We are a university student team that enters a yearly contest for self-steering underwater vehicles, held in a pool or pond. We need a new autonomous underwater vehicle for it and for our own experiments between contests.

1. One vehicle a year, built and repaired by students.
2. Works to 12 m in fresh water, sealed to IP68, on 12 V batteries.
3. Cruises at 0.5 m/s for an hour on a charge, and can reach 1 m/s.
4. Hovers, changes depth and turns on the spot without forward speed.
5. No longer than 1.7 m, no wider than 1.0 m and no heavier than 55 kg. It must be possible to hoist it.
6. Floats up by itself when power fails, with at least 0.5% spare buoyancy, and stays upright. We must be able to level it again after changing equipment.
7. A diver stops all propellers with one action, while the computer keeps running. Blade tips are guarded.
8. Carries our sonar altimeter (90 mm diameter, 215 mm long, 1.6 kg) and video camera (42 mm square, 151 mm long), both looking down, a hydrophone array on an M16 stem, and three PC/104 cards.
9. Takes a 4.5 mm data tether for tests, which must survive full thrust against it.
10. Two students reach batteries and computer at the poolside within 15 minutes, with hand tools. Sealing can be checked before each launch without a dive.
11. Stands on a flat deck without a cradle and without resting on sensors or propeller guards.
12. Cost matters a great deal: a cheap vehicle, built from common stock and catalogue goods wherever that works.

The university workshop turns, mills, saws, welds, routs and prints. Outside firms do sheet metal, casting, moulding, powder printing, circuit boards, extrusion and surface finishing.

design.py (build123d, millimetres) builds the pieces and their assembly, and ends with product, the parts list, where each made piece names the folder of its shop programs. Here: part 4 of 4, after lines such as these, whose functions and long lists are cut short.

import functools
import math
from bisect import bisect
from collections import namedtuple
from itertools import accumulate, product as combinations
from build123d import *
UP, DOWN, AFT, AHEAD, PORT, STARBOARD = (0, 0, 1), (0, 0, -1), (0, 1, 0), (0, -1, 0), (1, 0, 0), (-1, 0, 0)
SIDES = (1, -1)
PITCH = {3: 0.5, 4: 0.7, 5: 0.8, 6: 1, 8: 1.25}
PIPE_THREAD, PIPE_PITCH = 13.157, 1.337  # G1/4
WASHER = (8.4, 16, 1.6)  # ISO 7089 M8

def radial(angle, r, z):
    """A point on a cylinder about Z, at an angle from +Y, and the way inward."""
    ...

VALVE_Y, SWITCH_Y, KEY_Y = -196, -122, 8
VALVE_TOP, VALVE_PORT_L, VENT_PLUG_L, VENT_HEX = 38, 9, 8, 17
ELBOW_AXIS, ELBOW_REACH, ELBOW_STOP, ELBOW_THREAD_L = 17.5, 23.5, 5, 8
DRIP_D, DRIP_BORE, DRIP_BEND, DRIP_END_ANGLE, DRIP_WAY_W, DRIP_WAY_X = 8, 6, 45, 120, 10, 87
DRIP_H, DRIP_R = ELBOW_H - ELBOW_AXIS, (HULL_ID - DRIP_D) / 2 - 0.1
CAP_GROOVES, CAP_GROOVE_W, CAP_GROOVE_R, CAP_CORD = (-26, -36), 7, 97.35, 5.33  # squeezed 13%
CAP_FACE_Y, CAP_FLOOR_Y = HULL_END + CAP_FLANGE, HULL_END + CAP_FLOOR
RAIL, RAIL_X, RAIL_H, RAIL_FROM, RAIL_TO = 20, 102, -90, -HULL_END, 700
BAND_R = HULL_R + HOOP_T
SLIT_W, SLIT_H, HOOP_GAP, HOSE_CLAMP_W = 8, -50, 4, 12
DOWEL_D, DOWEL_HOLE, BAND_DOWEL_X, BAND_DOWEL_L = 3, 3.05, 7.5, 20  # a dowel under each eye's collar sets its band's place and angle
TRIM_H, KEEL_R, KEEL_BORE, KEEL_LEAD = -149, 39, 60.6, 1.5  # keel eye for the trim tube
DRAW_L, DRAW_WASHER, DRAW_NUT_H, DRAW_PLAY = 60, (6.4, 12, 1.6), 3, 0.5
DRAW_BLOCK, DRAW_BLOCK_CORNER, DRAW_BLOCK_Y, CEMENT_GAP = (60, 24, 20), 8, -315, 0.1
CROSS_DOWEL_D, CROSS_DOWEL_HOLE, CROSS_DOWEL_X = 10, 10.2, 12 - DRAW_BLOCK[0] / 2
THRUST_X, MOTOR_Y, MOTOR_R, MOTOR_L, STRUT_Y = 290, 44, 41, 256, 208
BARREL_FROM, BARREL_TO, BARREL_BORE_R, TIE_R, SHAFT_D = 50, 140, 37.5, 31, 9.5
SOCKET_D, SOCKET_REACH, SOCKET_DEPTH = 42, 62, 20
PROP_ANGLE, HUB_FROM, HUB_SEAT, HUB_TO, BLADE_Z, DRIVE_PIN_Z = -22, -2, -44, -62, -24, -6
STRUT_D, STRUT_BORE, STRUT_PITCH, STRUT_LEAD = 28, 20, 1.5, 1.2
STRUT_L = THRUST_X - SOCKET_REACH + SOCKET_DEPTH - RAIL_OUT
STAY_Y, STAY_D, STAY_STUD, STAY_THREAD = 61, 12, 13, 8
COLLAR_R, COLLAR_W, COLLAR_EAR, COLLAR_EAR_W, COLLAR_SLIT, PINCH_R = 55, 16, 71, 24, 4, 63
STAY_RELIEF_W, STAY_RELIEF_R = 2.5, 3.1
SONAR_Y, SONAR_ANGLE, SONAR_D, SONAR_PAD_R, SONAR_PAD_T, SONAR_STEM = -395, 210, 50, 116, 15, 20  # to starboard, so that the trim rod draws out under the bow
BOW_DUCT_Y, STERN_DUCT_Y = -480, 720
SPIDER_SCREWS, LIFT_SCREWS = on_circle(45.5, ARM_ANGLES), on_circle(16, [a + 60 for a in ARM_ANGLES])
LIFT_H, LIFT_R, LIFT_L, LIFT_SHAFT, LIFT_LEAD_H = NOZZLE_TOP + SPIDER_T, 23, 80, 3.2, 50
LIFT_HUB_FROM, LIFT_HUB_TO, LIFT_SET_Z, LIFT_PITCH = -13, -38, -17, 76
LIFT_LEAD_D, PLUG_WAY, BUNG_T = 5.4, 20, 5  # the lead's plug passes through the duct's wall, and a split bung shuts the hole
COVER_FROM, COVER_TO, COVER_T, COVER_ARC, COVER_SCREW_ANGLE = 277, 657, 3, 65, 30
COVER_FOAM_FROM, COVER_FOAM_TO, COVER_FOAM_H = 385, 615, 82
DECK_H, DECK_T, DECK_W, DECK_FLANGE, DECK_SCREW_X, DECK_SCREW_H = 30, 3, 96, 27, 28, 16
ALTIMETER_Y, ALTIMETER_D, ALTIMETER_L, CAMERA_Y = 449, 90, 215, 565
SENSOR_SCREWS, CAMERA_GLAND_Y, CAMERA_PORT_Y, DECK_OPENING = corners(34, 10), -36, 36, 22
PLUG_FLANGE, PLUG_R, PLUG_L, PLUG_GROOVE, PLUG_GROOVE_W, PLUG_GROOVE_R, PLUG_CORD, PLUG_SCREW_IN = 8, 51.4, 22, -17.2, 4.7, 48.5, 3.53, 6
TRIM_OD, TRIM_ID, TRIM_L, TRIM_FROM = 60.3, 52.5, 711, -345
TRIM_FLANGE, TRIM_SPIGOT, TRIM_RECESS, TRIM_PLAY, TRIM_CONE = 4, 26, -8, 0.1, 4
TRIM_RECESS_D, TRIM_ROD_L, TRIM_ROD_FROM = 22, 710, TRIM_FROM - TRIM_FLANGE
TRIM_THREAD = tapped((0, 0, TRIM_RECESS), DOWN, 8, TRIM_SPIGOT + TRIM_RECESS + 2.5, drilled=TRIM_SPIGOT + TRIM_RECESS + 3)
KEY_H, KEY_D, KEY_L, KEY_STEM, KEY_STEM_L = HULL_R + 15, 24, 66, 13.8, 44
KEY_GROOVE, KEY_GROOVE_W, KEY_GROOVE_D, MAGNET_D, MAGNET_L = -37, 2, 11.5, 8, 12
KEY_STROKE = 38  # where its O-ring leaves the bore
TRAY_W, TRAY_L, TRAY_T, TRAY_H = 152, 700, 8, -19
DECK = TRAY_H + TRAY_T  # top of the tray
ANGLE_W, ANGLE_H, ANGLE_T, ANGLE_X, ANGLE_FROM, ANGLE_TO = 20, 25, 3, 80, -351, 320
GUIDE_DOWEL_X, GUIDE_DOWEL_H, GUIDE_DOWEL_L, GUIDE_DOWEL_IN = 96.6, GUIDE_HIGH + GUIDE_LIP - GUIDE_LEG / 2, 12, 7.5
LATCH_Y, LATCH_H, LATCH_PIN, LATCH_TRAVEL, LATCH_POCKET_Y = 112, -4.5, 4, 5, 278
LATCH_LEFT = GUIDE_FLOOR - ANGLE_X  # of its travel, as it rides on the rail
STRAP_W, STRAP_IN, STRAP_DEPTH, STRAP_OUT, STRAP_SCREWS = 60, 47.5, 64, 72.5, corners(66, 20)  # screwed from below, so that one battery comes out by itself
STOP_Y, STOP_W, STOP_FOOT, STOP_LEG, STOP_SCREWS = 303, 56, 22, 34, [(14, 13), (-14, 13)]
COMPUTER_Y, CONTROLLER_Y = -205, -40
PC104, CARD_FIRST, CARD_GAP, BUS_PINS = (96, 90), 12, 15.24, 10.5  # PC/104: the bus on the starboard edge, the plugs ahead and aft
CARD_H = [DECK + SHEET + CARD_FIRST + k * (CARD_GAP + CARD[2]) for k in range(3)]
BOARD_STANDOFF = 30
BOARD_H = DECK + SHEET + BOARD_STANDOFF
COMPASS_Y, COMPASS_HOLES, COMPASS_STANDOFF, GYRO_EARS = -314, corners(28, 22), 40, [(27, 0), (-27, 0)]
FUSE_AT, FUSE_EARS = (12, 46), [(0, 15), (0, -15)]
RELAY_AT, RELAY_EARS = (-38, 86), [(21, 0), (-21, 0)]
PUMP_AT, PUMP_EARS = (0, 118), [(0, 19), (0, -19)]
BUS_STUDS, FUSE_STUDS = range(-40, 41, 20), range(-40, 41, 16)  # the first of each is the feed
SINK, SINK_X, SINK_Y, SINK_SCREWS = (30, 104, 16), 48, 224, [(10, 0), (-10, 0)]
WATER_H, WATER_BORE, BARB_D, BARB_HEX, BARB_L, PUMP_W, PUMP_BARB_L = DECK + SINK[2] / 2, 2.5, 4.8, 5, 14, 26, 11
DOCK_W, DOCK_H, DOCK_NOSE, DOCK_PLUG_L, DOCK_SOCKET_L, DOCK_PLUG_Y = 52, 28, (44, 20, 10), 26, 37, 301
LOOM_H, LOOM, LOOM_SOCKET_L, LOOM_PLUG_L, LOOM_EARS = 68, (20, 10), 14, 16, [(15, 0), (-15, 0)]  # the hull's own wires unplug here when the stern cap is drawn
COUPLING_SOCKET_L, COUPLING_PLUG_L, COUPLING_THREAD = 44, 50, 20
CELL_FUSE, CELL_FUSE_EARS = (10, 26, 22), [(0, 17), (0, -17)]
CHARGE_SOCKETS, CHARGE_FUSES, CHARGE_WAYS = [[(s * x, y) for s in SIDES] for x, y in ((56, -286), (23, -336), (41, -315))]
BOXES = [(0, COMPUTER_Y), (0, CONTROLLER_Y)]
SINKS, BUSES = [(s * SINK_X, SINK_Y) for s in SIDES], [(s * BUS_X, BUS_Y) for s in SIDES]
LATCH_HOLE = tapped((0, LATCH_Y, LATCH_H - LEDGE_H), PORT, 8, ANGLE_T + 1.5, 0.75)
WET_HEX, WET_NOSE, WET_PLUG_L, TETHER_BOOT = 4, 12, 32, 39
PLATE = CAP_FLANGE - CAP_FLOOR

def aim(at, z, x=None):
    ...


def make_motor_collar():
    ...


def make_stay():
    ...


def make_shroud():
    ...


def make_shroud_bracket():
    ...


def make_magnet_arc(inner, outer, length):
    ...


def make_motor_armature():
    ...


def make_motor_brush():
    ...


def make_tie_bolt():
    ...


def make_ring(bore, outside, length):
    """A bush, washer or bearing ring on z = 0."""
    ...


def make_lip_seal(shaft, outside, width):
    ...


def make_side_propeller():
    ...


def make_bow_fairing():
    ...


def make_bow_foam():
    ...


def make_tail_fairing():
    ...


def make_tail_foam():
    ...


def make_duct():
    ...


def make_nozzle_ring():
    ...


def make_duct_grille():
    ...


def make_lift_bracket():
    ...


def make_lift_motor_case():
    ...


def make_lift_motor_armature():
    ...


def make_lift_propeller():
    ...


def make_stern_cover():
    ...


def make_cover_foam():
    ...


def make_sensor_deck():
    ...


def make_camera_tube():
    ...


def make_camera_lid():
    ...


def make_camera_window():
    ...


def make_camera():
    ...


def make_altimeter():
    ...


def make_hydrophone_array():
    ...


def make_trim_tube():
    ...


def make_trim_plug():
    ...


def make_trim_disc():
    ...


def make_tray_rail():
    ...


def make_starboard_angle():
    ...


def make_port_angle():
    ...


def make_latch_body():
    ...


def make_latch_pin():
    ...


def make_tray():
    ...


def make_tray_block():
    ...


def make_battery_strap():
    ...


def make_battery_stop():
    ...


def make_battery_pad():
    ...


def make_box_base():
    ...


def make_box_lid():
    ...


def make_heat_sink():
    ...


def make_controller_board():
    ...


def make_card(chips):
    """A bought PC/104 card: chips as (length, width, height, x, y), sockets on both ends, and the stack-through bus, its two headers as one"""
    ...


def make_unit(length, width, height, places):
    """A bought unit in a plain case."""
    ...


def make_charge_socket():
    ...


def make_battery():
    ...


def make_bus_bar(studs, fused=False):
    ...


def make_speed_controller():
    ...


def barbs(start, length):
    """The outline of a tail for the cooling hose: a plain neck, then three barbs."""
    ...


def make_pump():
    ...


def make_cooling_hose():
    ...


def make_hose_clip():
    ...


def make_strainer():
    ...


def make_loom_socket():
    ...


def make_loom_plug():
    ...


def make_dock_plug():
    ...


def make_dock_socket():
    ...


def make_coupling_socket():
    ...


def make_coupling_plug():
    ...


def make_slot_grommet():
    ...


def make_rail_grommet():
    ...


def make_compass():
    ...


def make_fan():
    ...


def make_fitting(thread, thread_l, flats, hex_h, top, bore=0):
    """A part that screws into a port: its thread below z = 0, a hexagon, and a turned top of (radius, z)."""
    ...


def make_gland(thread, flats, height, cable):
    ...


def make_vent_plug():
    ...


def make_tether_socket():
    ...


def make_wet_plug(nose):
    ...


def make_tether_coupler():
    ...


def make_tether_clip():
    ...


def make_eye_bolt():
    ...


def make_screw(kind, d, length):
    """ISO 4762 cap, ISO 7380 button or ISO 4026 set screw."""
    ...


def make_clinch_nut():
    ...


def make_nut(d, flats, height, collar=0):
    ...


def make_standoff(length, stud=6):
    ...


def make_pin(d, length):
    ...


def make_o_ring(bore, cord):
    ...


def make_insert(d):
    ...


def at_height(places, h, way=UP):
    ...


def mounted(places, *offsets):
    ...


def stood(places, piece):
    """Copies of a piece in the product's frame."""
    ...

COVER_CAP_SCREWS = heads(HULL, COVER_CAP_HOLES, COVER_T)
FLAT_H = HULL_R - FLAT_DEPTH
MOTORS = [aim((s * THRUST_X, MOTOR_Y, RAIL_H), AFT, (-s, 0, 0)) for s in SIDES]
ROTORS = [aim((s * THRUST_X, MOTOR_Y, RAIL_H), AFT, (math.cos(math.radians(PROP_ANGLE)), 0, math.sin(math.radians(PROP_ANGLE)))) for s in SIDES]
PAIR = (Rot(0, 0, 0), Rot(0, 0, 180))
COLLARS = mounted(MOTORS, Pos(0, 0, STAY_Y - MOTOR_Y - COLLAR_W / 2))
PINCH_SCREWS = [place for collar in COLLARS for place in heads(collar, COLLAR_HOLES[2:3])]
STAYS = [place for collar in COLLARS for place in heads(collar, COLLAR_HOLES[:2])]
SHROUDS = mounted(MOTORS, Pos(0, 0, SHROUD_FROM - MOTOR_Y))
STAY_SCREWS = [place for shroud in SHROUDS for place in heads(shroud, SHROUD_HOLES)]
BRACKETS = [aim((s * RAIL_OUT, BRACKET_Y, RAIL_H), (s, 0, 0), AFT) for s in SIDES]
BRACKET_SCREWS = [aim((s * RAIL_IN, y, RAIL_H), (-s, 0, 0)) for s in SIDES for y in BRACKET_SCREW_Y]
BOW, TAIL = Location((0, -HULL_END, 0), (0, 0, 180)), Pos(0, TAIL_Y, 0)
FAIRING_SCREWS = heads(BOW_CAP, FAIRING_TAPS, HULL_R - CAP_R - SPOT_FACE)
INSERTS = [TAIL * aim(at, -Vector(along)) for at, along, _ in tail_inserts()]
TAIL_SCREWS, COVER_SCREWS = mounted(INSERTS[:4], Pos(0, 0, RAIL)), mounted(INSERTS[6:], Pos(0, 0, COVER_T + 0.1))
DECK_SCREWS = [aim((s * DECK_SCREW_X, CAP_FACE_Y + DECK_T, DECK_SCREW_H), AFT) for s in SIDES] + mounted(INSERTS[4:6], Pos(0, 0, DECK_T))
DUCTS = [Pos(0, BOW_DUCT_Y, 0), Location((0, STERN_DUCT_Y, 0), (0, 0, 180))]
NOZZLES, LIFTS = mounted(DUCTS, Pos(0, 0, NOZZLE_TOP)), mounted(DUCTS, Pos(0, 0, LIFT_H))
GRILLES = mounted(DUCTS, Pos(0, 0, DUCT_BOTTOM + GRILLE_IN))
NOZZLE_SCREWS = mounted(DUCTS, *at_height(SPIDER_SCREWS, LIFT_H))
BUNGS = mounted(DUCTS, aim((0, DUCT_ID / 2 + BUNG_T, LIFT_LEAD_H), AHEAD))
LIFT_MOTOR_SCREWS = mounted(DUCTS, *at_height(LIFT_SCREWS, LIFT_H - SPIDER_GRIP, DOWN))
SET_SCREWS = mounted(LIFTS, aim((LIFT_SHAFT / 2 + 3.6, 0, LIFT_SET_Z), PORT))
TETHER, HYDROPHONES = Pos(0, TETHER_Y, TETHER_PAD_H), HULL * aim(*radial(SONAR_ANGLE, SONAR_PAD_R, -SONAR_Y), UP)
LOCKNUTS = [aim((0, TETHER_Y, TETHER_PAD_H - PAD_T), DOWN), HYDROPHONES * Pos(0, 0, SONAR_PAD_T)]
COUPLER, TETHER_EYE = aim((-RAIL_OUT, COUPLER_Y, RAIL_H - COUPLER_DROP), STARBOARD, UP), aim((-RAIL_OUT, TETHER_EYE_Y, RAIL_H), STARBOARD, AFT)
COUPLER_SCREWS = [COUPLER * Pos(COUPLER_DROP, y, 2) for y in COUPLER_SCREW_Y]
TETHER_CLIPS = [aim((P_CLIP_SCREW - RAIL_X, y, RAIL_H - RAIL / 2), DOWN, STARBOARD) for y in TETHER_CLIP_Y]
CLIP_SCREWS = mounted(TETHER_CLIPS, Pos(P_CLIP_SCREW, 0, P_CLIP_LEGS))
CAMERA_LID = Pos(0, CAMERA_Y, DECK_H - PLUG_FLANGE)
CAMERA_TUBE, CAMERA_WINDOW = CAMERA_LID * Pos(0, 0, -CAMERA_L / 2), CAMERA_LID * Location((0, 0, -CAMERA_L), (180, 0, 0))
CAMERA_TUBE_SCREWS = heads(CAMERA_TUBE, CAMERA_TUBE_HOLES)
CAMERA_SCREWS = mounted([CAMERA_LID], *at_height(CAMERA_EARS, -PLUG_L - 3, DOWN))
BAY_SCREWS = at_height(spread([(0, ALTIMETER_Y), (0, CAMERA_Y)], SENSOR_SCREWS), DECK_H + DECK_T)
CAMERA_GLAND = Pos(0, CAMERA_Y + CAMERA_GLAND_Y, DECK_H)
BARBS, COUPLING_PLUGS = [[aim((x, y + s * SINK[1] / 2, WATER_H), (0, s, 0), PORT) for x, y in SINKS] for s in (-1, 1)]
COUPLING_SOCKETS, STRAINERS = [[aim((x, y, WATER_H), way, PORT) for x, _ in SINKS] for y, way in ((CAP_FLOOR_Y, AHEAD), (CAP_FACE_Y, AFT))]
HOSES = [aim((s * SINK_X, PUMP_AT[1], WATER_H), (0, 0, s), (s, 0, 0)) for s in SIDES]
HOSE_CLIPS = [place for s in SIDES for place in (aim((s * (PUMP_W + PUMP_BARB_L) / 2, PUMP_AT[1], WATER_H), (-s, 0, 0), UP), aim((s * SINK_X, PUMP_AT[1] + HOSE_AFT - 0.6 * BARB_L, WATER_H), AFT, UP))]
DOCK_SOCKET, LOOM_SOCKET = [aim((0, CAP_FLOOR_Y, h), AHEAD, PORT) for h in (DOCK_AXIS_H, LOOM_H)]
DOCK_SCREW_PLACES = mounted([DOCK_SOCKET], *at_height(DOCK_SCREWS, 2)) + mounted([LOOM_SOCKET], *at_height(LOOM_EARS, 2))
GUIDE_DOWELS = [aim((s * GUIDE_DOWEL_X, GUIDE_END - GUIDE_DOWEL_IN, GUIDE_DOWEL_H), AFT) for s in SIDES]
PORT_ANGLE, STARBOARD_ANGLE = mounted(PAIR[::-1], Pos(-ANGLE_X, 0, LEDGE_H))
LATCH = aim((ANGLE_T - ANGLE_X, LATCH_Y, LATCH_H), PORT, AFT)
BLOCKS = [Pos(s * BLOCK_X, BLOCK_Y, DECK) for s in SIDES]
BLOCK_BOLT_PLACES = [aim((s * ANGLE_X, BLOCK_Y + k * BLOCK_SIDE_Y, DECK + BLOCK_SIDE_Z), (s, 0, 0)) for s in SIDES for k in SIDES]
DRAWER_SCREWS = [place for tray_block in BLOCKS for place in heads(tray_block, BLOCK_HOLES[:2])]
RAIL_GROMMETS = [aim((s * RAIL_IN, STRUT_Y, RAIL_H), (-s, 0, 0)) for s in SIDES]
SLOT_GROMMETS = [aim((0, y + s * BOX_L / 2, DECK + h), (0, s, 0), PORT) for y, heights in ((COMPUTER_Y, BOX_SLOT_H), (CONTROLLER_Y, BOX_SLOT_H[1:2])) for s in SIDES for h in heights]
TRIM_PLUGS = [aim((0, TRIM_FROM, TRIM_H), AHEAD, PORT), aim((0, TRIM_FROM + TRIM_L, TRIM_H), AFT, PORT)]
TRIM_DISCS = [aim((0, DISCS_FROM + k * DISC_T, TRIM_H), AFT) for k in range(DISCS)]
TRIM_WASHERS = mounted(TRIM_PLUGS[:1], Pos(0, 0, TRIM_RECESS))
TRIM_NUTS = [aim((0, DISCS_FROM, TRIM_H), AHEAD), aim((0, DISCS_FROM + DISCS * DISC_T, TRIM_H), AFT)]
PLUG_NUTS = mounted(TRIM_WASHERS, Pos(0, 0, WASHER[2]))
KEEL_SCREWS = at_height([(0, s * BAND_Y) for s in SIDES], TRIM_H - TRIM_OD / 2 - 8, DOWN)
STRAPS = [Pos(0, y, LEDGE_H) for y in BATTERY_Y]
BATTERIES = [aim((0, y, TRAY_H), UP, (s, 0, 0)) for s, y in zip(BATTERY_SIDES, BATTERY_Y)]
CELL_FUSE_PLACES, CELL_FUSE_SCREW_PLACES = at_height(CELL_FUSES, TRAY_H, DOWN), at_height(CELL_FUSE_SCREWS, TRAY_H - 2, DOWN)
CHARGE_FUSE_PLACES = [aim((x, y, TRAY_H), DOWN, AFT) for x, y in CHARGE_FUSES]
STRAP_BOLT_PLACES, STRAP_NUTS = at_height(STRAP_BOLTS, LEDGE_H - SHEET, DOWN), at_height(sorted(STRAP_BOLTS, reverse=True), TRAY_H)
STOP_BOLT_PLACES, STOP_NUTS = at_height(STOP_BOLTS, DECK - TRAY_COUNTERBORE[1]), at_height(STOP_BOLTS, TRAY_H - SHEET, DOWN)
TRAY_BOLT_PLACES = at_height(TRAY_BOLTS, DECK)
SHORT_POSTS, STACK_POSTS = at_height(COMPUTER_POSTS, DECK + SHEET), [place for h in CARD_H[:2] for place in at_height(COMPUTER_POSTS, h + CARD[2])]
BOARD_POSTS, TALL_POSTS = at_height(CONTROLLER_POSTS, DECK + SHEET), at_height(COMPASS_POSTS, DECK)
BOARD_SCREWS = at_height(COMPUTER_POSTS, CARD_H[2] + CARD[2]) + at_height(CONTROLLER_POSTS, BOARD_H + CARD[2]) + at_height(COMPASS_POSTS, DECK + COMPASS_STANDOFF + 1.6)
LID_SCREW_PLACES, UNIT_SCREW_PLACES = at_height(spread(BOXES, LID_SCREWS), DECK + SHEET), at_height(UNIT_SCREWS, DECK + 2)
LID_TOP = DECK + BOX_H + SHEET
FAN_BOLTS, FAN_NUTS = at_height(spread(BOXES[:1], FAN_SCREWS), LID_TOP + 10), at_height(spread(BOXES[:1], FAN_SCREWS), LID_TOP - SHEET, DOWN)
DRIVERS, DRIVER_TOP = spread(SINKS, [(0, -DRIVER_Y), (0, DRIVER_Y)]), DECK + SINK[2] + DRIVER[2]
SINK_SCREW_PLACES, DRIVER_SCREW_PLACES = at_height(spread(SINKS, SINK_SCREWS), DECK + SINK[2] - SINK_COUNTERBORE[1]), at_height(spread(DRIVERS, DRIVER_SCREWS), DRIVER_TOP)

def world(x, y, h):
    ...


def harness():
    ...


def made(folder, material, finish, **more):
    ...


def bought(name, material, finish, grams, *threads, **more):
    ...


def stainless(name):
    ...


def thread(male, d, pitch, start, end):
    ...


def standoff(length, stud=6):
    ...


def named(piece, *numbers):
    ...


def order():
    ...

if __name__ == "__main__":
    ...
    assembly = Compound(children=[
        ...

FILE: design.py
        *stood(mounted(MOTORS, *PAIR), make_motor_brush()),  # Motor brush
        *stood(mounted(MOTORS, Pos(0, TIE_R, 0), Pos(0, -TIE_R, 0)), make_tie_bolt()),  # Motor tie bolt
        *stood(mounted(MOTORS, Pos(0, 0, 1), Pos(0, 0, 7)), make_lip_seal(SHAFT_D, 20, 5)),  # Motor lip seal
        *stood(mounted(MOTORS, Pos(0, 0, BARREL_FROM + 2.9), Pos(0, 0, BARREL_TO - 2.9)), make_o_ring(2 * BARREL_BORE_R - 3.2, 2)),  # Motor O ring
        *stood(mounted(MOTORS, Pos(0, 0, 12)), make_ring(SHAFT_D + 0.04, 14, 20)),  # Motor bush
        *stood(mounted(MOTORS, Pos(0, 0, 180)), make_ring(12.6, 22, 7)),  # Motor bearing outer
        *stood(mounted(ROTORS, Pos(0, 0, 180)), make_ring(8, 12.5, 7)),  # Motor bearing inner
        *stood(ROTORS, make_motor_armature()),  # Motor armature
        *stood(mounted(ROTORS, aim((-12, 0, DRIVE_PIN_Z), PORT)), make_pin(3, 24)),  # Drive pin
        *stood(ROTORS, make_side_propeller()),  # Side propeller
        *stood(mounted(ROTORS, aim((0, 0, HUB_SEAT), DOWN)), make_ring(*WASHER)),  # Propeller washer
        *stood(mounted(ROTORS, aim((0, 0, HUB_SEAT - WASHER[2]), DOWN)), make_nut(8, 13, 6.8, 2.4)),  # Propeller nut
        *stood(COLLARS, make_motor_collar()),  # Motor collar
        *stood(PINCH_SCREWS, make_screw("cap", 5, 25)),  # Pinch screw
        *stood(STAYS, make_stay()),  # Stay
        *stood(SHROUDS, make_shroud()),  # Shroud
        *stood(STAY_SCREWS, make_screw("button", 4, 16)),  # Stay screw
        *stood(BRACKETS, make_shroud_bracket()),  # Shroud bracket
        *stood(BRACKET_SCREWS, make_screw("cap", 6, 35)),  # Bracket screw
        *stood([BOW], make_bow_fairing()),  # Bow fairing
        *stood([BOW], make_bow_foam()),  # Bow foam
        *stood(FAIRING_SCREWS, make_screw("button", 4, 12)),  # Fairing screw
        *stood([TAIL], make_tail_fairing()),  # Tail fairing
        *stood([TAIL], make_tail_foam()),  # Tail foam
        *stood(INSERTS[:4], make_insert(5)),  # Rail insert
        *stood(INSERTS[4:], make_insert(4)),  # Tail insert
        *stood(TAIL_SCREWS, make_screw("button", 5, 30)),  # Tail screw
        *stood(DUCTS, make_duct()),  # Duct
        *stood(NOZZLES, make_nozzle_ring()),  # Nozzle ring
        *stood(GRILLES, make_duct_grille()),  # Duct grille
        *stood(NOZZLES, make_lift_bracket()),  # Lift bracket
        *stood(NOZZLE_SCREWS, make_screw("cap", 4, 25)),  # Nozzle screw
        *stood(BUNGS, make_ring(LIFT_LEAD_D, PLUG_WAY + 0.2, BUNG_T)),  # Duct bung
        *stood(LIFTS, make_lift_motor_case()),  # Lift motor case
        *stood(mounted(mounted(LIFTS, Pos(0, 0, 18)), *PAIR), make_magnet_arc(12, 18, 30)),  # Lift motor magnet
        *stood(mounted(LIFTS, Pos(0, 0, -3.5)), make_lip_seal(LIFT_SHAFT, 10, 3.5)),  # Lift motor seal
        *stood(LIFTS, make_lift_motor_armature()),  # Lift motor armature
        *stood(LIFT_MOTOR_SCREWS, make_screw("cap", 3, 10)),  # Lift motor screw
        *stood(LIFTS, make_lift_propeller()),  # Lift propeller
        *stood(SET_SCREWS, make_screw("set", 3, 4)),  # Set screw
        *stood([TETHER], make_tether_socket()),  # Tether socket
        *stood([TETHER], make_wet_plug(12)),  # Tether plug
        *stood([COUPLER], make_tether_coupler()),  # Tether coupler
        *stood(COUPLER_SCREWS, make_screw("button", 4, 10)),  # Coupler screw
        *stood([TETHER_EYE], make_eye_bolt()),  # Tether eye
        *stood(TETHER_CLIPS, make_tether_clip()),  # Tether clip
        *stood(CLIP_SCREWS, make_screw("button", 4, 10)),  # Clip screw
        *stood([HYDROPHONES], make_hydrophone_array()),  # Hydrophone array
        *stood(LOCKNUTS, make_nut(16, 19, 2.8)),  # Locknut
        *stood([aim((0, COVER_FROM, 0), AFT, STARBOARD)], make_stern_cover()),  # Stern cover
        *stood([aim((0, COVER_FOAM_FROM, 0), AFT, STARBOARD)], make_cover_foam()),  # Cover foam
        *stood(COVER_CAP_SCREWS, make_screw("button", 5, 20)),  # Cover cap screw
        *stood(COVER_SCREWS, make_screw("button", 4, 10)),  # Cover screw
        *stood([Pos(0, CAP_FACE_Y, DECK_H)], make_sensor_deck()),  # Sensor deck
        *stood(DECK_SCREWS, make_screw("cap", 4, 10)),  # Deck screw
        *stood([Pos(0, ALTIMETER_Y, DECK_H)], make_altimeter()),  # Altimeter
        *stood([CAMERA_LID], make_camera_lid()),  # Camera lid
        *stood([CAMERA_GLAND], make_gland(12, 14, 19, 4.2)),  # Cable gland
        *stood([CAMERA_LID * Pos(0, CAMERA_PORT_Y, PLUG_FLANGE)], make_vent_plug()),  # Port plug
        *stood([CAMERA_TUBE], make_camera_tube()),  # Camera tube
        *stood([CAMERA_WINDOW], make_camera_window()),  # Camera window
        *stood(mounted([CAMERA_LID, CAMERA_WINDOW], Pos(0, 0, PLUG_GROOVE + PLUG_GROOVE_W / 2)), make_o_ring(2 * PLUG_GROOVE_R, PLUG_CORD)),  # Camera O ring
        *stood(CAMERA_TUBE_SCREWS, make_screw("button", 4, 16)),  # Housing screw
        *stood([CAMERA_LID * Pos(0, 0, -PLUG_L)], make_camera()),  # Camera
        *stood(CAMERA_SCREWS, make_screw("cap", 3, 10)),  # Camera screw
        *stood(BAY_SCREWS, make_screw("cap", 4, 12)),  # Sensor screw
        *stood([aim((0, TRIM_FROM, TRIM_H), AFT)], make_trim_tube()),  # Trim tube
        *stood(TRIM_PLUGS, make_trim_plug()),  # Trim plug
        *stood([aim((0, TRIM_ROD_FROM, TRIM_H), AHEAD)], make_pin(8, -TRIM_ROD_L)),  # Trim rod
        *stood(TRIM_DISCS, make_trim_disc()),  # Trim disc
        *stood(TRIM_WASHERS, make_ring(*WASHER)),  # Trim washer
        *stood(TRIM_NUTS, make_nut(8, 13, 6.8)),  # Trim nut
        *stood(PLUG_NUTS, make_nut(8, 13, 6.8, 2.4)),  # Plug nut
        *stood(KEEL_SCREWS, make_screw("set", 6, 8)),  # Keel screw
        *stood(PAIR, make_tray_rail()),  # Tray rail
        *stood(GUIDE_DOWELS, make_pin(DOWEL_D, GUIDE_DOWEL_L)),  # Rail dowel
        *stood([PORT_ANGLE], make_port_angle()),  # Port angle
        *stood([STARBOARD_ANGLE], make_starboard_angle()),  # Starboard angle
        *stood([LATCH], make_latch_body()),  # Latch body
        *stood([LATCH * Pos(0, 0, LATCH_TRAVEL - LATCH_LEFT)], make_latch_pin()),  # Latch pin
        *stood([Pos(0, 0, TRAY_H)], make_tray()),  # Tray
        *stood(TRAY_BOLT_PLACES, make_screw("cap", 3, 12)),  # Tray screw
        *stood(BATTERIES, make_battery()),  # Battery
        *stood(STRAPS, make_battery_strap()),  # Battery strap
        *stood(mounted(STRAPS, Pos(0, 0, -STRAP_DEPTH)), make_battery_pad()),  # Battery pad
        *stood(mounted(PAIR, Pos(0, STOP_Y, TRAY_H)), make_battery_stop()),  # Battery stop
        *stood(STRAP_BOLT_PLACES, make_screw("button", 4, 8)),  # Strap screw
        *stood(STRAP_NUTS, make_clinch_nut()),  # Strap nut
        *stood(STOP_BOLT_PLACES, make_screw("button", 4, 12)),  # Stop screw
        *stood(STOP_NUTS, make_nut(4, 7, 3.2, 1.8)),  # Stop nut
        *stood(at_height(BOXES, DECK), make_box_base()),  # Box base
        *stood(at_height(BOXES, DECK), make_box_lid()),  # Box lid
        *stood(LID_SCREW_PLACES, make_screw("cap", 3, 8)),  # Lid screw
        *stood(SHORT_POSTS, make_standoff(CARD_FIRST, 8)),  # Short standoff
        *stood(STACK_POSTS, make_standoff(CARD_GAP)),  # Stack standoff
        *stood(BOARD_POSTS, make_standoff(BOARD_STANDOFF, 8)),  # Board standoff
        *stood(TALL_POSTS, make_standoff(COMPASS_STANDOFF)),  # Compass standoff
        *stood([Pos(0, COMPUTER_Y, CARD_H[0])], make_card([(35, 35, 10, 0, -8), (10, 56, 5, 32, 0), (22, 14, 3, -14, 26)])),  # Processor card
        *stood([Pos(0, COMPUTER_Y, CARD_H[1])], make_card([(24, 24, 11, -10, -16), (24, 24, 11, -10, 16), (12, 50, 10, 24, 0)])),  # Converter card
        *stood([Pos(0, COMPUTER_Y, CARD_H[2])], make_card([(24, 24, 3, 0, 0), (14, 14, 2, 26, 18), (14, 14, 2, 26, -18)])),  # Input card
        *stood([Pos(0, CONTROLLER_Y, BOARD_H)], make_controller_board()),  # Controller board
        *stood(BOARD_SCREWS, make_screw("cap", 3, 6)),  # Board screw
        *stood([Pos(0, COMPUTER_Y, LID_TOP)], make_fan()),  # Fan
        *stood(FAN_BOLTS, make_screw("cap", 3, 16)),  # Fan screw
        *stood(FAN_NUTS, make_nut(3, 5.5, 2.4, 1.6)),  # Fan nut
        *stood([Pos(0, COMPASS_Y, DECK + COMPASS_STANDOFF)], make_compass()),  # Compass
        *stood([Pos(0, COMPASS_Y, DECK)], make_unit(44, 40, 24, GYRO_EARS)),  # Inertial unit
        *stood([Pos(*FUSE_AT, DECK)], make_unit(52, 20, 24, FUSE_EARS)),  # Main fuse
        *stood([Pos(*RELAY_AT, DECK)], make_unit(30, 32, 32, RELAY_EARS)),  # Stop relay
        *stood([Pos(*PUMP_AT, DECK)], make_pump()),  # Cooling pump
        *stood(at_height(BUSES[:1], DECK), make_bus_bar(BUS_STUDS)),  # Bus bar
        *stood(at_height(BUSES[1:], DECK), make_bus_bar(FUSE_STUDS, fused=True)),  # Fuse block
        *stood(UNIT_SCREW_PLACES, make_screw("cap", 3, 8)),  # Unit screw
        *stood(at_height(SINKS, DECK), make_heat_sink()),  # Heat sink
        *stood(SINK_SCREW_PLACES, make_screw("cap", 3, 20)),  # Sink screw
        *stood(COUPLING_PLUGS, make_coupling_plug()),  # Coupling plug
        *stood(COUPLING_SOCKETS, make_coupling_socket()),  # Coupling socket
        *stood(STRAINERS, make_strainer()),  # Strainer
        *stood([Pos(0, DOCK_PLUG_Y, DECK)], make_dock_plug()),  # Tray plug
        *stood([DOCK_SOCKET], make_dock_socket()),  # Stern socket
        *stood([LOOM_SOCKET], make_loom_socket()),  # Loom socket
        *stood([LOOM_SOCKET * Pos(0, 0, LOOM_SOCKET_L)], make_loom_plug()),  # Loom plug
        *stood(DOCK_SCREW_PLACES, make_screw("cap", 3, 8)),  # Socket screw
        *stood(BLOCKS, make_tray_block()),  # Tray block
        *stood(BLOCK_BOLT_PLACES, make_screw("button", 5, 16)),  # Block screw
        *stood(DRAWER_SCREWS, make_screw("cap", 5, 50)),  # Drawer screw
        *stood(CELL_FUSE_PLACES[:3], make_unit(*CELL_FUSE, CELL_FUSE_EARS)),  # Battery fuse
        *stood(CELL_FUSE_PLACES[3:], make_unit(*CELL_FUSE, CELL_FUSE_EARS)),  # Electronics fuse
        *stood(CHARGE_FUSE_PLACES[:1], make_unit(*CELL_FUSE, CELL_FUSE_EARS)),  # Motor charge fuse
        *stood(CHARGE_FUSE_PLACES[1:], make_unit(*CELL_FUSE, CELL_FUSE_EARS)),  # Electronics charge fuse
        *stood(at_height(CHARGE_SOCKETS, DECK), make_charge_socket()),  # Charge socket
        *stood(CELL_FUSE_SCREW_PLACES, make_screw("cap", 3, 8)),  # Holder screw
        *stood(SLOT_GROMMETS, make_slot_grommet()),  # Slot grommet
        *stood(RAIL_GROMMETS, make_rail_grommet()),  # Rail grommet
        *stood(BARBS, make_fitting(10, 8, 14, BARB_HEX, barbs(BARB_HEX, BARB_L), WATER_BORE)),  # Hose barb
        *stood(HOSES, make_cooling_hose()),  # Cooling hose

        *stood(HOSE_CLIPS, make_hose_clip()),  # Hose clip
        *stood(at_height(DRIVERS, DECK + SINK[2]), make_speed_controller()),  # Speed controller
        *stood(DRIVER_SCREW_PLACES, make_screw("cap", 3, 25)),  # Driver screw
    ])

    ALUMINIUM, SHEET_ALUMINIUM, BLACK = "aluminium 6061-T6", "aluminium 5052-H32", "#1c1b1d paint"
    SIDE_MOTOR, LIFT_MOTOR = "trolling motor lower unit, sealed, brushed, 12 V 20 A, 1300 rpm free", "bilge pump motor cartridge, sealed, brushed, 12 V 4 A, 3000 rpm free"
    BALL_VALVE, ROTARY_SWITCH = "mini ball valve G1/4, long thread, with lever, 15 bar", "sealed rotary switch M10 x 1, on-off, 26 V 5 A"
    HOSE_CLAMP, LATCH_UNIT = "worm-drive hose clamp 220 to 240 mm, 12 wide", "mini index plunger for thin walls, M8 x 0.75, pin 4, travel 5"
    LOOM_CONNECTOR = "keyed latching connector with a panel flange, 6 ways of 5 A"
    FOAM = "two-part polyurethane pouring resin, closed-cell foam of 96 kg/m3"
    (drip_x, drip_h, _), _ = radial(DRIP_END_ANGLE - 2, DRIP_R, 0)
    product = {
        "name": "ORCA-IV autonomous underwater vehicle",
        "yearly": 1,
        "pieces": {
            "Hull tube": made("hull_tube", "PVC", BLACK, inside="grey plastic"),
            "Bow cap": made("bow_cap", ALUMINIUM, "aluminium"),
            "Stern cap": made("stern_cap", ALUMINIUM, "aluminium"),
            "Hull band": made("hull_band", ALUMINIUM, "#2e2c2e anodised"),
            "Band hoop": made("band_hoop", SHEET_ALUMINIUM, "#2e2c2e anodised"),
            "Draw lug": made("draw_lug", ALUMINIUM, "#4a4a4e anodised"),
            "Draw block": made("draw_block", "PVC", "black plastic"),
            "Key socket": made("key_socket", "PVC", "black plastic"),
            "Stop key": made("stop_key", "PVC", "#e0262c plastic"),
            "Frame rail": made("frame_rail", ALUMINIUM, "#4a4a4e anodised"),
            "Strut": made("strut", ALUMINIUM, BLACK, threads=[thread(True, STRUT_D, STRUT_PITCH, STRUT_L, STRUT_L - SOCKET_DEPTH - 3)]),
            "Strut foot": made("strut_foot", ALUMINIUM, BLACK),
            "Motor collar": made("motor_collar", ALUMINIUM, BLACK, threads=[thread(False, STAY_THREAD, PITCH[STAY_THREAD], (0, s * COLLAR_R, COLLAR_W / 2), (0, s * MOTOR_R, COLLAR_W / 2)) for s in SIDES]),
            "Stay": made("stay", ALUMINIUM, BLACK, threads=[thread(True, STAY_THREAD, PITCH[STAY_THREAD], -STAY_STUD, -STAY_RELIEF_W)]),
            "Shroud": made("shroud", "PVC", BLACK, inside="#68666a plastic"),
            "Shroud bracket": made("shroud_bracket", "PVC", "#2e2c2e plastic"),
            "Bow fairing": made("bow_fairing", "PA12", BLACK),
            "Tail fairing": made("tail_fairing", "PA12", BLACK),
            "Duct": made("duct", "PVC", BLACK),
            "Nozzle ring": made("nozzle_ring", "PVC", "#2e2c2e plastic"),
            "Duct grille": made("duct_grille", "PA12", "#2e2c2e plastic"),
            "Lift bracket": made("lift_bracket", "PA12", "#2e2c2e plastic"),
            "Stern cover": made("stern_cover", "ABS", BLACK),
            "Sensor deck": made("sensor_deck", SHEET_ALUMINIUM, "aluminium"),
            "Camera lid": made("camera_lid", ALUMINIUM, "aluminium"),
            "Camera tube": made("camera_tube", "PVC", "grey plastic"),
            "Camera window": made("camera_window", "acrylic", "clear"),
            "Trim tube": made("trim_tube", "PVC", "#2e2c2e plastic"),
            "Trim plug": made("trim_plug", "PVC", "#2e2c2e plastic", threads=[thread(False, TRIM_THREAD.tap, TRIM_THREAD.pitch, TRIM_RECESS, TRIM_CONE - TRIM_SPIGOT)]),
            "Trim disc": made("trim_disc", "brass C360", "brass"),
            "Tray rail": made("tray_rail", "PVC", "grey plastic"),
            "Tray": made("tray", "acrylic", "clear"),
            "Port angle": made("port_angle", ALUMINIUM, "aluminium"),
            "Starboard angle": made("starboard_angle", ALUMINIUM, "aluminium"),
            "Tray block": made("tray_block", ALUMINIUM, "aluminium"),
            "Battery strap": made("battery_strap", SHEET_ALUMINIUM, "aluminium"),
            "Battery stop": made("battery_stop", SHEET_ALUMINIUM, "aluminium"),
            "Battery pad": made("battery_pad", "foam", "black foam"),
            "Box base": made("box_base", SHEET_ALUMINIUM, "aluminium"),
            "Box lid": made("box_lid", SHEET_ALUMINIUM, "aluminium"),
            "Heat sink": made("heat_sink", "brass C360", "brass"),
            "Controller board": made("controller_board", "FR4", "green"),
            "Motor barrel": bought(SIDE_MOTOR, "steel", BLACK, 610),
            "Motor end bell": bought(SIDE_MOTOR, "aluminium A380", BLACK, 300),
            "Motor nose": bought(SIDE_MOTOR, "aluminium A380", BLACK, 560, thread(False, STRUT_D, STRUT_PITCH, (SOCKET_REACH, 0, STRUT_Y - MOTOR_Y), (SOCKET_REACH - SOCKET_DEPTH, 0, STRUT_Y - MOTOR_Y))),
            "Motor magnet": bought(SIDE_MOTOR, "ferrite", "dark grey", 230),
            "Motor brush": bought(SIDE_MOTOR, "carbon in a phenolic holder", "dark grey", 12),
            "Motor tie bolt": bought(SIDE_MOTOR, "stainless steel 304", "stainless steel", 30),
            "Motor lip seal": bought(SIDE_MOTOR, "rubber NBR", "black rubber", 2),
            "Motor O ring": bought(SIDE_MOTOR, "rubber NBR", "black rubber", 1),
            "Motor bush": bought(SIDE_MOTOR, "sintered bronze", "bronze", 12),
            "Motor bearing outer": bought(SIDE_MOTOR, "bearing steel", "steel", 9),
            "Motor bearing inner": bought(SIDE_MOTOR, "bearing steel", "steel", 3),
            "Motor armature": bought(SIDE_MOTOR, "steel and copper on a stainless shaft", "copper", 1100, thread(True, 8, 1.25, HUB_SEAT + 1, HUB_SEAT - 14)),
            "Side propeller": bought("weedless trolling propeller 280 mm, two blades, pin drive", "PA6-GF30", "black plastic", 290),
            "Lift motor case": bought(LIFT_MOTOR, "PP", "black plastic", 130, *[thread(False, 3, 0.5, (x, y, 0), (x, y, 8)) for x, y in LIFT_SCREWS]),
            "Lift motor magnet": bought(LIFT_MOTOR, "ferrite", "dark grey", 29),
            "Lift motor seal": bought(LIFT_MOTOR, "rubber NBR", "black rubber", 0.3),
            "Lift motor armature": bought(LIFT_MOTOR, "steel and copper on a stainless shaft", "copper", 80),
            "Lift propeller": bought("model boat propeller 76 mm, pitch 76, three blades", "stainless steel 316", "stainless steel", 36, thread(False, 3, 0.5, (6, 0, LIFT_SET_Z), (LIFT_SHAFT / 2, 0, LIFT_SET_Z))),
            "Bow foam": bought(FOAM, "polyurethane resin, foamed", "#d8c890 plastic", 460),
            "Tail foam": bought(FOAM, "polyurethane resin, foamed", "#d8c890 plastic", 470),
            "Cover foam": bought(FOAM, "polyurethane resin, foamed", "#d8c890 plastic", 60),
            "Strut potting": bought("two-part polyurethane potting resin for underwater cable joints, Shore A 80", "polyurethane rubber", "black rubber", 40),
            "Battery": bought("sealed lead-acid battery 12 V 7.2 Ah, 151 x 65 x 94, valves open at 0.07 bar or more", "lead in ABS", "dark grey plastic", 2450),
            "Processor card": bought("PC/104 single-board computer with Ethernet, 5 V 8 W", "FR4", "green", 120),
            "Converter card": bought("PC/104 switching converter card, 12 V to 5 V and 12 V, 50 W", "FR4", "green", 130),
            "Input card": bought("PC/104 frame grabber, sound and serial card, 5 V 3 W", "FR4", "green", 90),
            "Speed controller": bought("reversing H-bridge speed controller 12 V 40 A, servo input, settable current limit, thermal cut-out", "aluminium", "#2448a0 plastic", 50),
            "Main fuse": bought("MIDI fuse 32 V 70 A in a covered holder", "PA6", "black plastic", 45),
            "Stop relay": bought("power relay, normally open, 70 A, coil 12 V 0.15 A", "PA6", "black plastic", 45),
            "Bus bar": bought("bus bar 100 A, five screws, on an insulating base", "brass on nylon", "nickel", 60),
            "Fuse block": bought("fuse block 100 A, five mini blade fuses 32 V: 1 A, 10 A, 10 A, 30 A, 30 A", "brass on nylon", "black plastic", 65),
            "Cooling pump": bought("self-priming diaphragm pump 12 V 4 W, 0.6 l/min, lifts 2 m dry, may run dry, EPDM valves, bypass at 1 bar, inlet and head rated 3 bar, 4 mm barbs", "PPS-GF40", "black plastic", 90),
            "Fan": bought("axial fan 40 x 40 x 10, 12 V 1 W", "PBT-GF30", "black plastic", 17),
            "Compass": bought("compass module with two-axis inclinometer, serial, 5 V", "FR4", "green", 45),
            "Inertial unit": bought("inertial unit, three gyros and three accelerometers, serial, 12 V 1 W", "aluminium", "gold", 90),
            "Depth sensor": bought("pressure sensor G1/4, 0 to 2.5 bar, 5 V", "stainless steel 316", "stainless steel", 70, thread(True, PIPE_THREAD, PIPE_PITCH, 0, -11)),
            "Leak probe": bought("leak sensor, two probes in a sponge", "PA6", "yellow plastic", 3),
            "Reed switch": bought("reed switch, normally open, 0.5 A, 15 to 20 AT, in a bonded case", "ABS", "white plastic", 5),
            "Altimeter": bought("sonar altimeter 200 kHz, 12 V 2 W, serial, 90 x 215", "acetal", "white plastic", 1600, *[thread(False, 4, 0.7, (x, y, 0), (x, y, -11)) for x, y in SENSOR_SCREWS]),
            "Camera": bought("CCD video camera with lens, 12 V 2 W", "aluminium", "black plastic", 280),
            "Hydrophone array": bought("hydrophone array, four elements with a potted preamplifier, M16 stem", "polyurethane", "black plastic", 80, thread(True, 16, 1.5, 0, SONAR_STEM)),
            "Tether socket": bought("underwater bulkhead connector, 8 pins, M16 x 1.5, its back moulded onto its lead", "brass", "nickel", 34, thread(True, 16, 1.5, 0, -15), thread(True, 12, 1, WET_HEX, WET_NOSE)),
            **{name: bought(f"underwater cable plug, {pins}, keyed, with locking sleeve", "PA6", "black plastic", grams, thread(False, nose, 1, WET_HEX, WET_NOSE))
               for name, pins, nose, grams in (("Tether plug", "8 pins", 12, 15), ("Bulkhead plug", "2 to 8 pins of 10 A", 12, 8), ("Motor plug", "2 pins of 30 A", 16, 14))},
            "Tether coupler": bought("underwater in-line connector, 8 pins, with a mounting foot", "PA6", "black plastic", 25),
            "Tether clip": bought("nylon P-clip 5 mm, 10 wide, M4, black", "PA6", "black plastic", 0.6, flexible=True),
            "Locknut": bought("gland locknut M16 x 1.5", "brass", "nickel", 2, thread(False, 16, 1.5, 0, 2.8)),
            "Cross dowel": bought("brass barrel nut M6, 10 x 20, slotted", "brass", "brass", 11, thread(False, 6, 1, *[(s * CROSS_DOWEL_D / 2, 0, DRAW_BLOCK[2] / 2) for s in SIDES])),
            "Vent plug": bought("blanking plug G1/4 with a captive O-ring, hexagon socket 6, 15 bar", "brass", "nickel", 12, thread(True, PIPE_THREAD, PIPE_PITCH, 0, -VENT_PLUG_L)),
            "Vent elbow": bought("female push-in elbow G1/4, 8 mm tube, swivelling, 10 bar", "brass", "nickel", 24, thread(False, PIPE_THREAD, PIPE_PITCH, 0, ELBOW_THREAD_L)),
            "Drip tube": bought("polyurethane air tube 8 x 6, 10 bar", "polyurethane rubber", "blue plastic", 5),
            "Switch nut": bought("panel nut M10 x 1", "brass", "brass", 3, thread(False, 10, 1, 0, 4)),
            # Sockets, the gland, barbs, couplings, the pressure sensor, the valves, the vent's plug and the switch each have a sealing ring in their shoulder
            # What screws into the caps from the water is anodised aluminium like them; stainless screws and the pressure sensor go in with an insulating paste
            "Port plug": bought("blanking plug G1/4 with a captive O-ring, hexagon socket 6, anodised", ALUMINIUM, "black anodised", 4, thread(True, PIPE_THREAD, PIPE_PITCH, 0, -VENT_PLUG_L)),
            "Cable gland": bought("aluminium cable gland M12 x 1.5, cable 3 to 6.5 mm, IP68, long thread", ALUMINIUM, "black anodised", 6, thread(True, 12, 1.5, 0, -PLATE)),
            **{name: bought(f"underwater bulkhead connector, {pins}, M{d} x 1.5, anodised", ALUMINIUM, "black anodised", grams, thread(True, d, 1.5, 0, -PLATE), thread(True, d, 1, WET_HEX, WET_NOSE))
               for name, pins, d, grams in (("Bulkhead socket", "2 to 8 pins of 10 A", 12, 9), ("Motor socket", "2 pins of 30 A", 16, 16))},
            "Relief valve": bought("pressure relief valve G1/4 for underwater housings, opens outward at 0.2 bar, anodised", ALUMINIUM, "black anodised", 12, thread(True, PIPE_THREAD, PIPE_PITCH, 0, -11)),
            "Hose barb": bought("hose barb fitting M10x1, hose 4 mm, straight, brass", "brass", "brass", 12.6, thread(True, 10, 1, -1, -8)),
            "Cooling hose": bought("braided water hose 4 x 8, 15 bar", "rubber EPDM", "black rubber", 4),
            "Hose clip": bought("stepless ear clip 7.8 to 9.5 mm, 6 wide", "stainless steel 304", "stainless steel", 1),
            "Strainer": bought("slotted suction strainer, female M10x1, slots 0.8", "PA6", "black plastic", 2, thread(False, 10, 1, 0, 8)),
            "Coupling plug": bought("blind-mate dry-break water coupling, plug half, M10x1, floats 1 mm", "brass", "nickel", 32, thread(True, 10, 1, 0, -10)),
            "Coupling socket": bought("blind-mate dry-break water coupling, socket half, M10x1 bulkhead thread, anodised", ALUMINIUM, "black anodised", 18, thread(True, 10, 1, 0, -COUPLING_THREAD)),
            "Tray plug": bought("blind-mate drawer connector, plug half, 6 contacts of 30 A and 20 of 5 A, keyed", "PBT-GF30", "black plastic", 55),
            "Stern socket": bought("blind-mate drawer connector, socket half, 6 contacts of 30 A and 20 of 5 A, floats 1 mm", "PBT-GF30", "black plastic", 65),
            "Loom socket": bought(LOOM_CONNECTOR, "PA6", "white plastic", 4),
            "Loom plug": bought(LOOM_CONNECTOR, "PA6", "white plastic", 4),
            "Latch body": bought(LATCH_UNIT, "stainless steel 304", "stainless steel", 6, thread(True, LATCH_HOLE.tap, LATCH_HOLE.pitch, 0, -ANGLE_T)),
            "Latch pin": bought(LATCH_UNIT, "steel pin with a PA6 knob", "black plastic", 3),
            "Battery fuse": bought("mini blade fuse 32 V 25 A in a screw-down holder", "PA6", "black plastic", 10),
            "Electronics fuse": bought("mini blade fuse 32 V 5 A in a screw-down holder", "PA6", "black plastic", 10),
            "Motor charge fuse": bought("mini blade fuse 32 V 10 A in a screw-down holder", "PA6", "black plastic", 10),
            "Electronics charge fuse": bought("mini blade fuse 32 V 3 A in a screw-down holder", "PA6", "black plastic", 10),
            "Charge socket": bought("keyed two-pole charge socket, XT60 pattern, shrouded female contacts, 30 A, screw-down housing", "PA6", "yellow plastic", 8),
            "Slot grommet": bought("rubber edging strip, cut to the slot", "rubber EPDM", "black rubber", 1),
            "Rail grommet": bought("rubber cable bush for a 12 mm hole", "rubber EPDM", "black rubber", 1),
            "Lead bung": bought("flanged rubber sealing bush for a 12 mm hole, cable 8 to 8.5 mm", "rubber EPDM", "black rubber", 1),
            "Duct bung": bought("split rubber cable bung for a 20 mm hole", "rubber EPDM", "black rubber", 2),
            "Vent valve": bought(BALL_VALVE, "brass", "nickel", 70, thread(True, PIPE_THREAD, PIPE_PITCH, 0, -14), thread(False, PIPE_THREAD, PIPE_PITCH, VALVE_TOP, VALVE_TOP - VALVE_PORT_L)),
            "Valve lever": bought(BALL_VALVE, "stainless steel 304", "stainless steel", 14),
            "Valve grip": bought(BALL_VALVE, "PVC", "#f0d040 plastic", 4),
            "Power switch": bought(ROTARY_SWITCH, "stainless steel 316", "stainless steel", 25, thread(True, 10, 1, 0, -20)),
            "Switch knob": bought(ROTARY_SWITCH, "acetal", "black plastic", 9),
            **{name: bought("eye bolt DIN580 M8, 140 kg, stainless A2", "stainless steel 304", "stainless steel", 47, thread(True, 8, 1.25, 0, -13)) for name in ("Lifting eye", "Tether eye")},
            "Hose clamp": bought(HOSE_CLAMP, "stainless steel 304", "stainless steel", 55, thread(False, 6, 1, *[(BAND_R + 5.5, s * 10, HOSE_CLAMP_W / 2) for s in SIDES])),
            "Clamp worm screw": bought(HOSE_CLAMP, "stainless steel 304", "stainless steel", 6, thread(True, 6, 1, 0, -20)),
            "Short standoff": standoff(CARD_FIRST, 8),
            "Stack standoff": standoff(CARD_GAP),
            "Board standoff": standoff(BOARD_STANDOFF, 8),
            "Compass standoff": standoff(COMPASS_STANDOFF),
            "Cap O ring": {"bought": f"ORING {2 * CAP_GROOVE_R:g}x{CAP_CORD}", "material": "rubber NBR"},
            "Camera O ring": {"bought": f"ORING {2 * PLUG_GROOVE_R:g}x{PLUG_CORD}", "material": "rubber NBR"},
            "Key O ring": {"bought": f"ORING {KEY_GROOVE_D}x1.5", "material": "rubber NBR"},
            "Key magnet": {"bought": f"MAGNET {MAGNET_D}x{MAGNET_L}"},
            "Rail insert": {"bought": "INSERT M5x10"},
            "Tail insert": {"bought": "INSERT M4x8"},
            "Strap nut": {"bought": "CLINCH M4"},
            **{name: stainless(size) for name, size in {
                "Cap screw": "ISO7380 M5x16", "Cover cap screw": "ISO7380 M5x20", "Cover screw": "ISO7380 M4x10", "Fairing screw": "ISO7380 M4x12", "Tail screw": "ISO7380 M5x30",
                "Stay screw": "ISO7380 M4x16", "Housing screw": "ISO7380 M4x16", "Coupler screw": "ISO7380 M4x10", "Clip screw": "ISO7380 M4x10", "Band screw": "ISO4762 M6x30", "Bracket screw": "ISO4762 M6x35",
                "Strut screw": "ISO4762 M6x30", "Pinch screw": "ISO4762 M5x25", "Nozzle screw": "ISO4762 M4x25", "Deck screw": "ISO4762 M4x10", "Sensor screw": "ISO4762 M4x12",
                "Lift motor screw": "ISO4762 M3x10", "Camera screw": "ISO4762 M3x10", "Lid screw": "ISO4762 M3x8", "Unit screw": "ISO4762 M3x8", "Board screw": "ISO4762 M3x6",
                "Fan screw": "ISO4762 M3x16", "Sink screw": "ISO4762 M3x20", "Driver screw": "ISO4762 M3x25", "Strap screw": "ISO7380 M4x8", "Set screw": "ISO4026 M3x4", "Keel screw": "ISO4026 M6x8",
                "Stop nut": "ISO10511 M4", "Fan nut": "ISO10511 M3", "Trim nut": "ISO4032 M8", "Plug nut": "ISO7040 M8", "Propeller nut": "ISO7040 M8", "Propeller washer": "ISO7089 M8", "Trim washer": "ISO7089 M8", "Drive pin": "ISO2338 3x24",
                "Socket screw": "ISO4762 M3x8", "Holder screw": "ISO4762 M3x8", "Block screw": "ISO7380 M5x16", "Drawer screw": "ISO4762 M5x50", "Trim rod": f"ROD M8x{TRIM_ROD_L}",
                "Stop screw": "ISO7380 M4x12", "Tray screw": "ISO4762 M3x12", "Lug screw": "ISO4762 M5x16", "Draw screw": f"ISO4017 M6x{DRAW_L}", "Draw washer": "ISO7089 M6", "Draw nut": "ISO4035 M6",
                "Band dowel": f"ISO2338 {DOWEL_D}x{BAND_DOWEL_L}", "Rail dowel": f"ISO2338 {DOWEL_D}x{GUIDE_DOWEL_L}"}.items()},
        },
        "bodies": {
            "frame": ["Hull tube-1"],
            **{f"{side} rotor": [f"{piece}-{n}" for piece in ("Motor armature", "Motor bearing inner", "Drive pin", "Side propeller", "Propeller washer", "Propeller nut")] for n, side in ((1, "port"), (2, "starboard"))},
            **{f"{end} rotor": [f"{piece}-{n}" for piece in ("Lift motor armature", "Lift propeller", "Set screw")] for n, end in ((1, "bow"), (2, "stern"))},
            "lever": ["Valve lever-1", "Valve grip-1"],
            "knob": ["Switch knob-1"],
            "key": ["Stop key-1", "Key magnet-1", "Key O ring-1"],
            "latch": ["Latch pin-1"],
        },
        "joins": [
            *[[name, "Hull tube-1", "glue"] for name in ("Tray rail-1", "Tray rail-2", "Key socket-1", "Reed switch-1", "Leak probe-1")],
            ["Key magnet-1", "Stop key-1", "glue"],  # bedded in epoxy, which keeps the water off it
            ["Trim plug-2", "Trim tube-1", "glue"],  # solvent cement
            ["Drip tube-1", "Vent elbow-1", "press"],  # pushed into the collet
            *[[f"{clip}-{n}", f"{gripped}-{(n + 1) // 2}", "clamp"] for clip, gripped in (("Hose clamp", "Band hoop"), ("Hose clip", "Cooling hose")) for n in range(1, 5)],
            *[[f"Strap nut-{n}", "Port angle-1" if n <= 8 else "Starboard angle-1", "press"] for n in range(1, 17)],
            *[[f"Battery pad-{n}", f"Battery strap-{n}", "glue"] for n in range(1, 5)],
            *[[f"Slot grommet-{n}", f"Box base-{1 + (n > 6)}", "glue"] for n in range(1, 9)],
            *[[name, "Tail fairing-1", "press"] for name in named("Rail insert", 1, 2, 3, 4) + named("Tail insert", 1, 2, 3, 4)],  # knurled inserts, melted in
            *[[f"{foam} foam-1", shell, "glue"] for foam, shell in (("Bow", "Bow fairing-1"), ("Tail", "Tail fairing-1"), ("Cover", "Stern cover-1"))],  # the foam bonds itself as it rises
            *[join for n, end in ((1, "Bow"), (2, "Tail")) for join in (
                [f"Band hoop-{n}", "Hull tube-1", "clamp"],  # slit, and drawn shut by its two hose clamps
                [f"Hull band-{n}", f"Band hoop-{n}", "weld"],  # TIG stitches on both faces
                [f"Rail dowel-{n}", f"Tray rail-{n}", "glue"], [f"Strut potting-{n}", f"Strut-{n}", "glue"], [f"Duct bung-{n}", f"Duct-{n}", "press"], [f"Lead bung-{n}", f"Motor nose-{n}", "press"],
                [f"Draw block-{n}", "Hull tube-1", "glue"],  # solvent cement, with the cap home and its draw screws as the jig
                [f"Cross dowel-{n}", f"Draw block-{n}", "glue"],  # a spot of epoxy keeps it in line while the screw is out
                [f"Cooling hose-{n}", f"Hose barb-{n}", "press"], [f"Cooling hose-{n}", "Cooling pump-1", "press"],  # pushed over the barbs
                [f"Motor collar-{n}", f"Motor end bell-{n}", "clamp"],
                [f"Strut-{n}", f"Strut foot-{n}", "weld"],  # TIG fillet all round
                [f"Shroud bracket-{n}", f"Shroud-{n}", "glue"], [f"Nozzle ring-{n}", f"Duct-{n}", "glue"],  # solvent cement
                [f"Duct grille-{n}", f"Duct-{n}", "glue"],  # epoxy
                [f"Duct-{n}", f"{end} fairing-1", "glue"], [f"Rail grommet-{n}", f"Frame rail-{n}", "glue"])],
            # Each strut's thread is sealed and locked at its angle with retaining compound, and the other outside threads in metal with thread locker
        ],
        "joints": [
            *[{"name": f"{side} thruster", "type": "hinge", "on": "frame", "moves": f"{side} rotor", "at": world(s * THRUST_X, MOTOR_Y + 22, RAIL_H), "axis": [0, 1, 0]} for s, side in zip(SIDES, ("port", "starboard"))],
            *[{"name": f"{end} thruster", "type": "hinge", "on": "frame", "moves": f"{end} rotor", "at": world(0, y, LIFT_H + 5), "axis": [0, 0, 1]} for y, end in ((BOW_DUCT_Y, "bow"), (STERN_DUCT_Y, "stern"))],
            {"name": "vent", "type": "hinge", "on": "frame", "moves": "lever", "at": world(0, VALVE_Y - 10, FLAT_H + 20), "axis": [0, -1, 0], "range": [0, 90], "holds_by": ["Valve lever-1", "Vent valve-1"]},
            {"name": "power", "type": "hinge", "on": "frame", "moves": "knob", "at": world(0, SWITCH_Y, FLAT_H + 14), "axis": [0, 0, 1], "range": [0, 90], "holds_by": ["Switch knob-1", "Power switch-1"]},
            {"name": "stop", "type": "slide", "on": "frame", "moves": "key", "at": world(0, KEY_Y - 16, KEY_H), "axis": [0, 1, 0], "range": [0, KEY_STROKE], "comes_out": True, "holds_by": ["Key O ring-1", "Key socket-1"]},
            {"name": "latch", "type": "slide", "on": "frame", "moves": "latch", "at": world(*LATCH.position), "axis": [1, 0, 0], "range": [0, LATCH_LEFT], "holds_by": ["Latch pin-1", "Latch body-1"]},
        ],
        "stops": [{"joint": "stop", "at": 0, "between": ["Stop key-1", "Key socket-1"]}],
        # Speeds are free-running. Held to 20 A, a side motor gives 1.6 N m and turns its propeller at 750 rpm for 105 N;
        # held to 4 A, a lift motor gives 0.09 N m, 2100 rpm and 11 N, a third of which is allowed for its grille, so that the two sink three times the spare buoyancy.
        "drives": [
            *[{"joint": f"{side} thruster", "by": [f"Motor barrel-{n}", f"Motor armature-{n}"], "rated": 1.6, "peak": 2, "speed": 7800, "brake": False} for n, side in ((1, "port"), (2, "starboard"))],
            *[{"joint": f"{end} thruster", "by": [f"Lift motor case-{n}", f"Lift motor armature-{n}"], "rated": 0.09, "peak": 0.18, "speed": 18000, "brake": False} for n, end in ((1, "bow"), (2, "stern"))],
        ],
        "balances": True,  # it swims; ashore it stands level on the four horns of its keel eyes, with the drawer in or out
        # Motor rail, 12 V 48 A, 66 A at peak: batteries 1 to 3, each by its own 25 A fuse and pair of wires, then the 70 A main fuse, stop relay, fuse block and four speed controllers; back by the bus bar.
        #   Port and starboard motors: 20 A each on 30 A fuses, 2 x 2.5 mm2 through the tray plug, the M16 sockets and the struts. Lift motors: 4 A each on 10 A fuses, 2 x 0.75 mm2.
        #   The controller's sense wire has the fuse block's 1 A way.
        # Electronics rail, 12 V 3 A: battery 4, its 5 A fuse, the controller board's 3 A fuse, power switch, then the converter card, the pump (0.35 A) and the relay coil (0.15 A).
        # Charging, 14.4 V: the motor bank takes 6 A by the port socket, its 10 A fuse and 1.5 mm2; battery 4 takes 2 A by the starboard socket, its 3 A fuse and 0.75 mm2.
        #   The sockets are reached only with the drawer out, 330 clear of the mouth at its stop, so that no gas collects in the hull; the relief valve bounds what forms later.
        # 5 V 0.1 A, from the controller's regulator: microcontroller, four servo leads, depth sensor, leak probe.
        # 5 V 3 A and 12 V 0.6 A, from the converter card: the card stack, fan, compass, inertial unit, altimeter, camera and hydrophones, each by its own cable.
        # Stop: the relay coil is fed through the reed switch, so pulling the red key out cuts all four thrusters. The controller sees this and
        #   switches the coil off as well, until the key is back and it is told to arm again. There are no brakes or encoders.
        # Outside leads are threaded through their holes before their plugs are moulded on; a side thruster comes off with its frame rail.
        "cables": harness(),
        "order": order(),
        "show": [
            {"move": {"bow thruster": 1080, "stern thruster": 1080}, "seconds": 1.2, "steady": True},  # dive
            {"move": {"port thruster": 1080, "starboard thruster": 1080, "bow thruster": 1800, "stern thruster": 1800}, "seconds": 2, "steady": True},  # cruise at depth
            {"move": {"port thruster": 1800, "starboard thruster": 360, "bow thruster": 2340, "stern thruster": 2340}, "seconds": 1.5, "steady": True},  # turn on the spot
            {"move": {"bow thruster": 1440, "stern thruster": 1440}, "seconds": 1, "steady": True},  # surface
            {"move": {"stop": KEY_STROKE}, "seconds": 0.6},
        ],
        "spec": {"grams": 48000, "size": [895, 1525, None], "volts": 12, "ip": 68,
                 "flows": [{"of": "air", "bar": 0.2, "in": world(0, VALVE_Y, FLAT_H + VALVE_TOP - VALVE_PORT_L), "out": world(drip_x, VALVE_Y, drip_h), "open": {"vent": 90}, "shut": {"vent": 0}, "bore": DRIP_BORE},
                           {"of": "water", "bar": 2.2, "in": world(SINK_X, CAP_FACE_Y + 6, WATER_H), "out": world(-SINK_X, CAP_FACE_Y + 6, WATER_H), "bore": 2}],
                 # Thrust, the hoist's pull on each eye, the ground under a shroud, both thrusters against the tether, the draw screws' hold, and the gas that the relief valve holds back; 12 m of water press 1.2 bar from outside
                 "loads": [*[{"on": f"Motor barrel-{n}", "newtons": 105, "way": [0, -1, 0]} for n in (1, 2)], *[{"on": f"Lifting eye-{n}", "newtons": pull, "way": [0, 0, 1]} for n, pull in ((1, 340), (2, 165))],
                           {"on": "Motor collar-1", "newtons": 230, "way": [0, 0, 1]}, {"on": "Tether eye-1", "newtons": 210, "way": [0, 1, 0]},
                           *[{"on": f"Cross dowel-{n}", "newtons": 330, "way": [0, -1, 0]} for n in (1, 2)], {"in": "Hull tube-1", "bar": 0.2}]},
    }
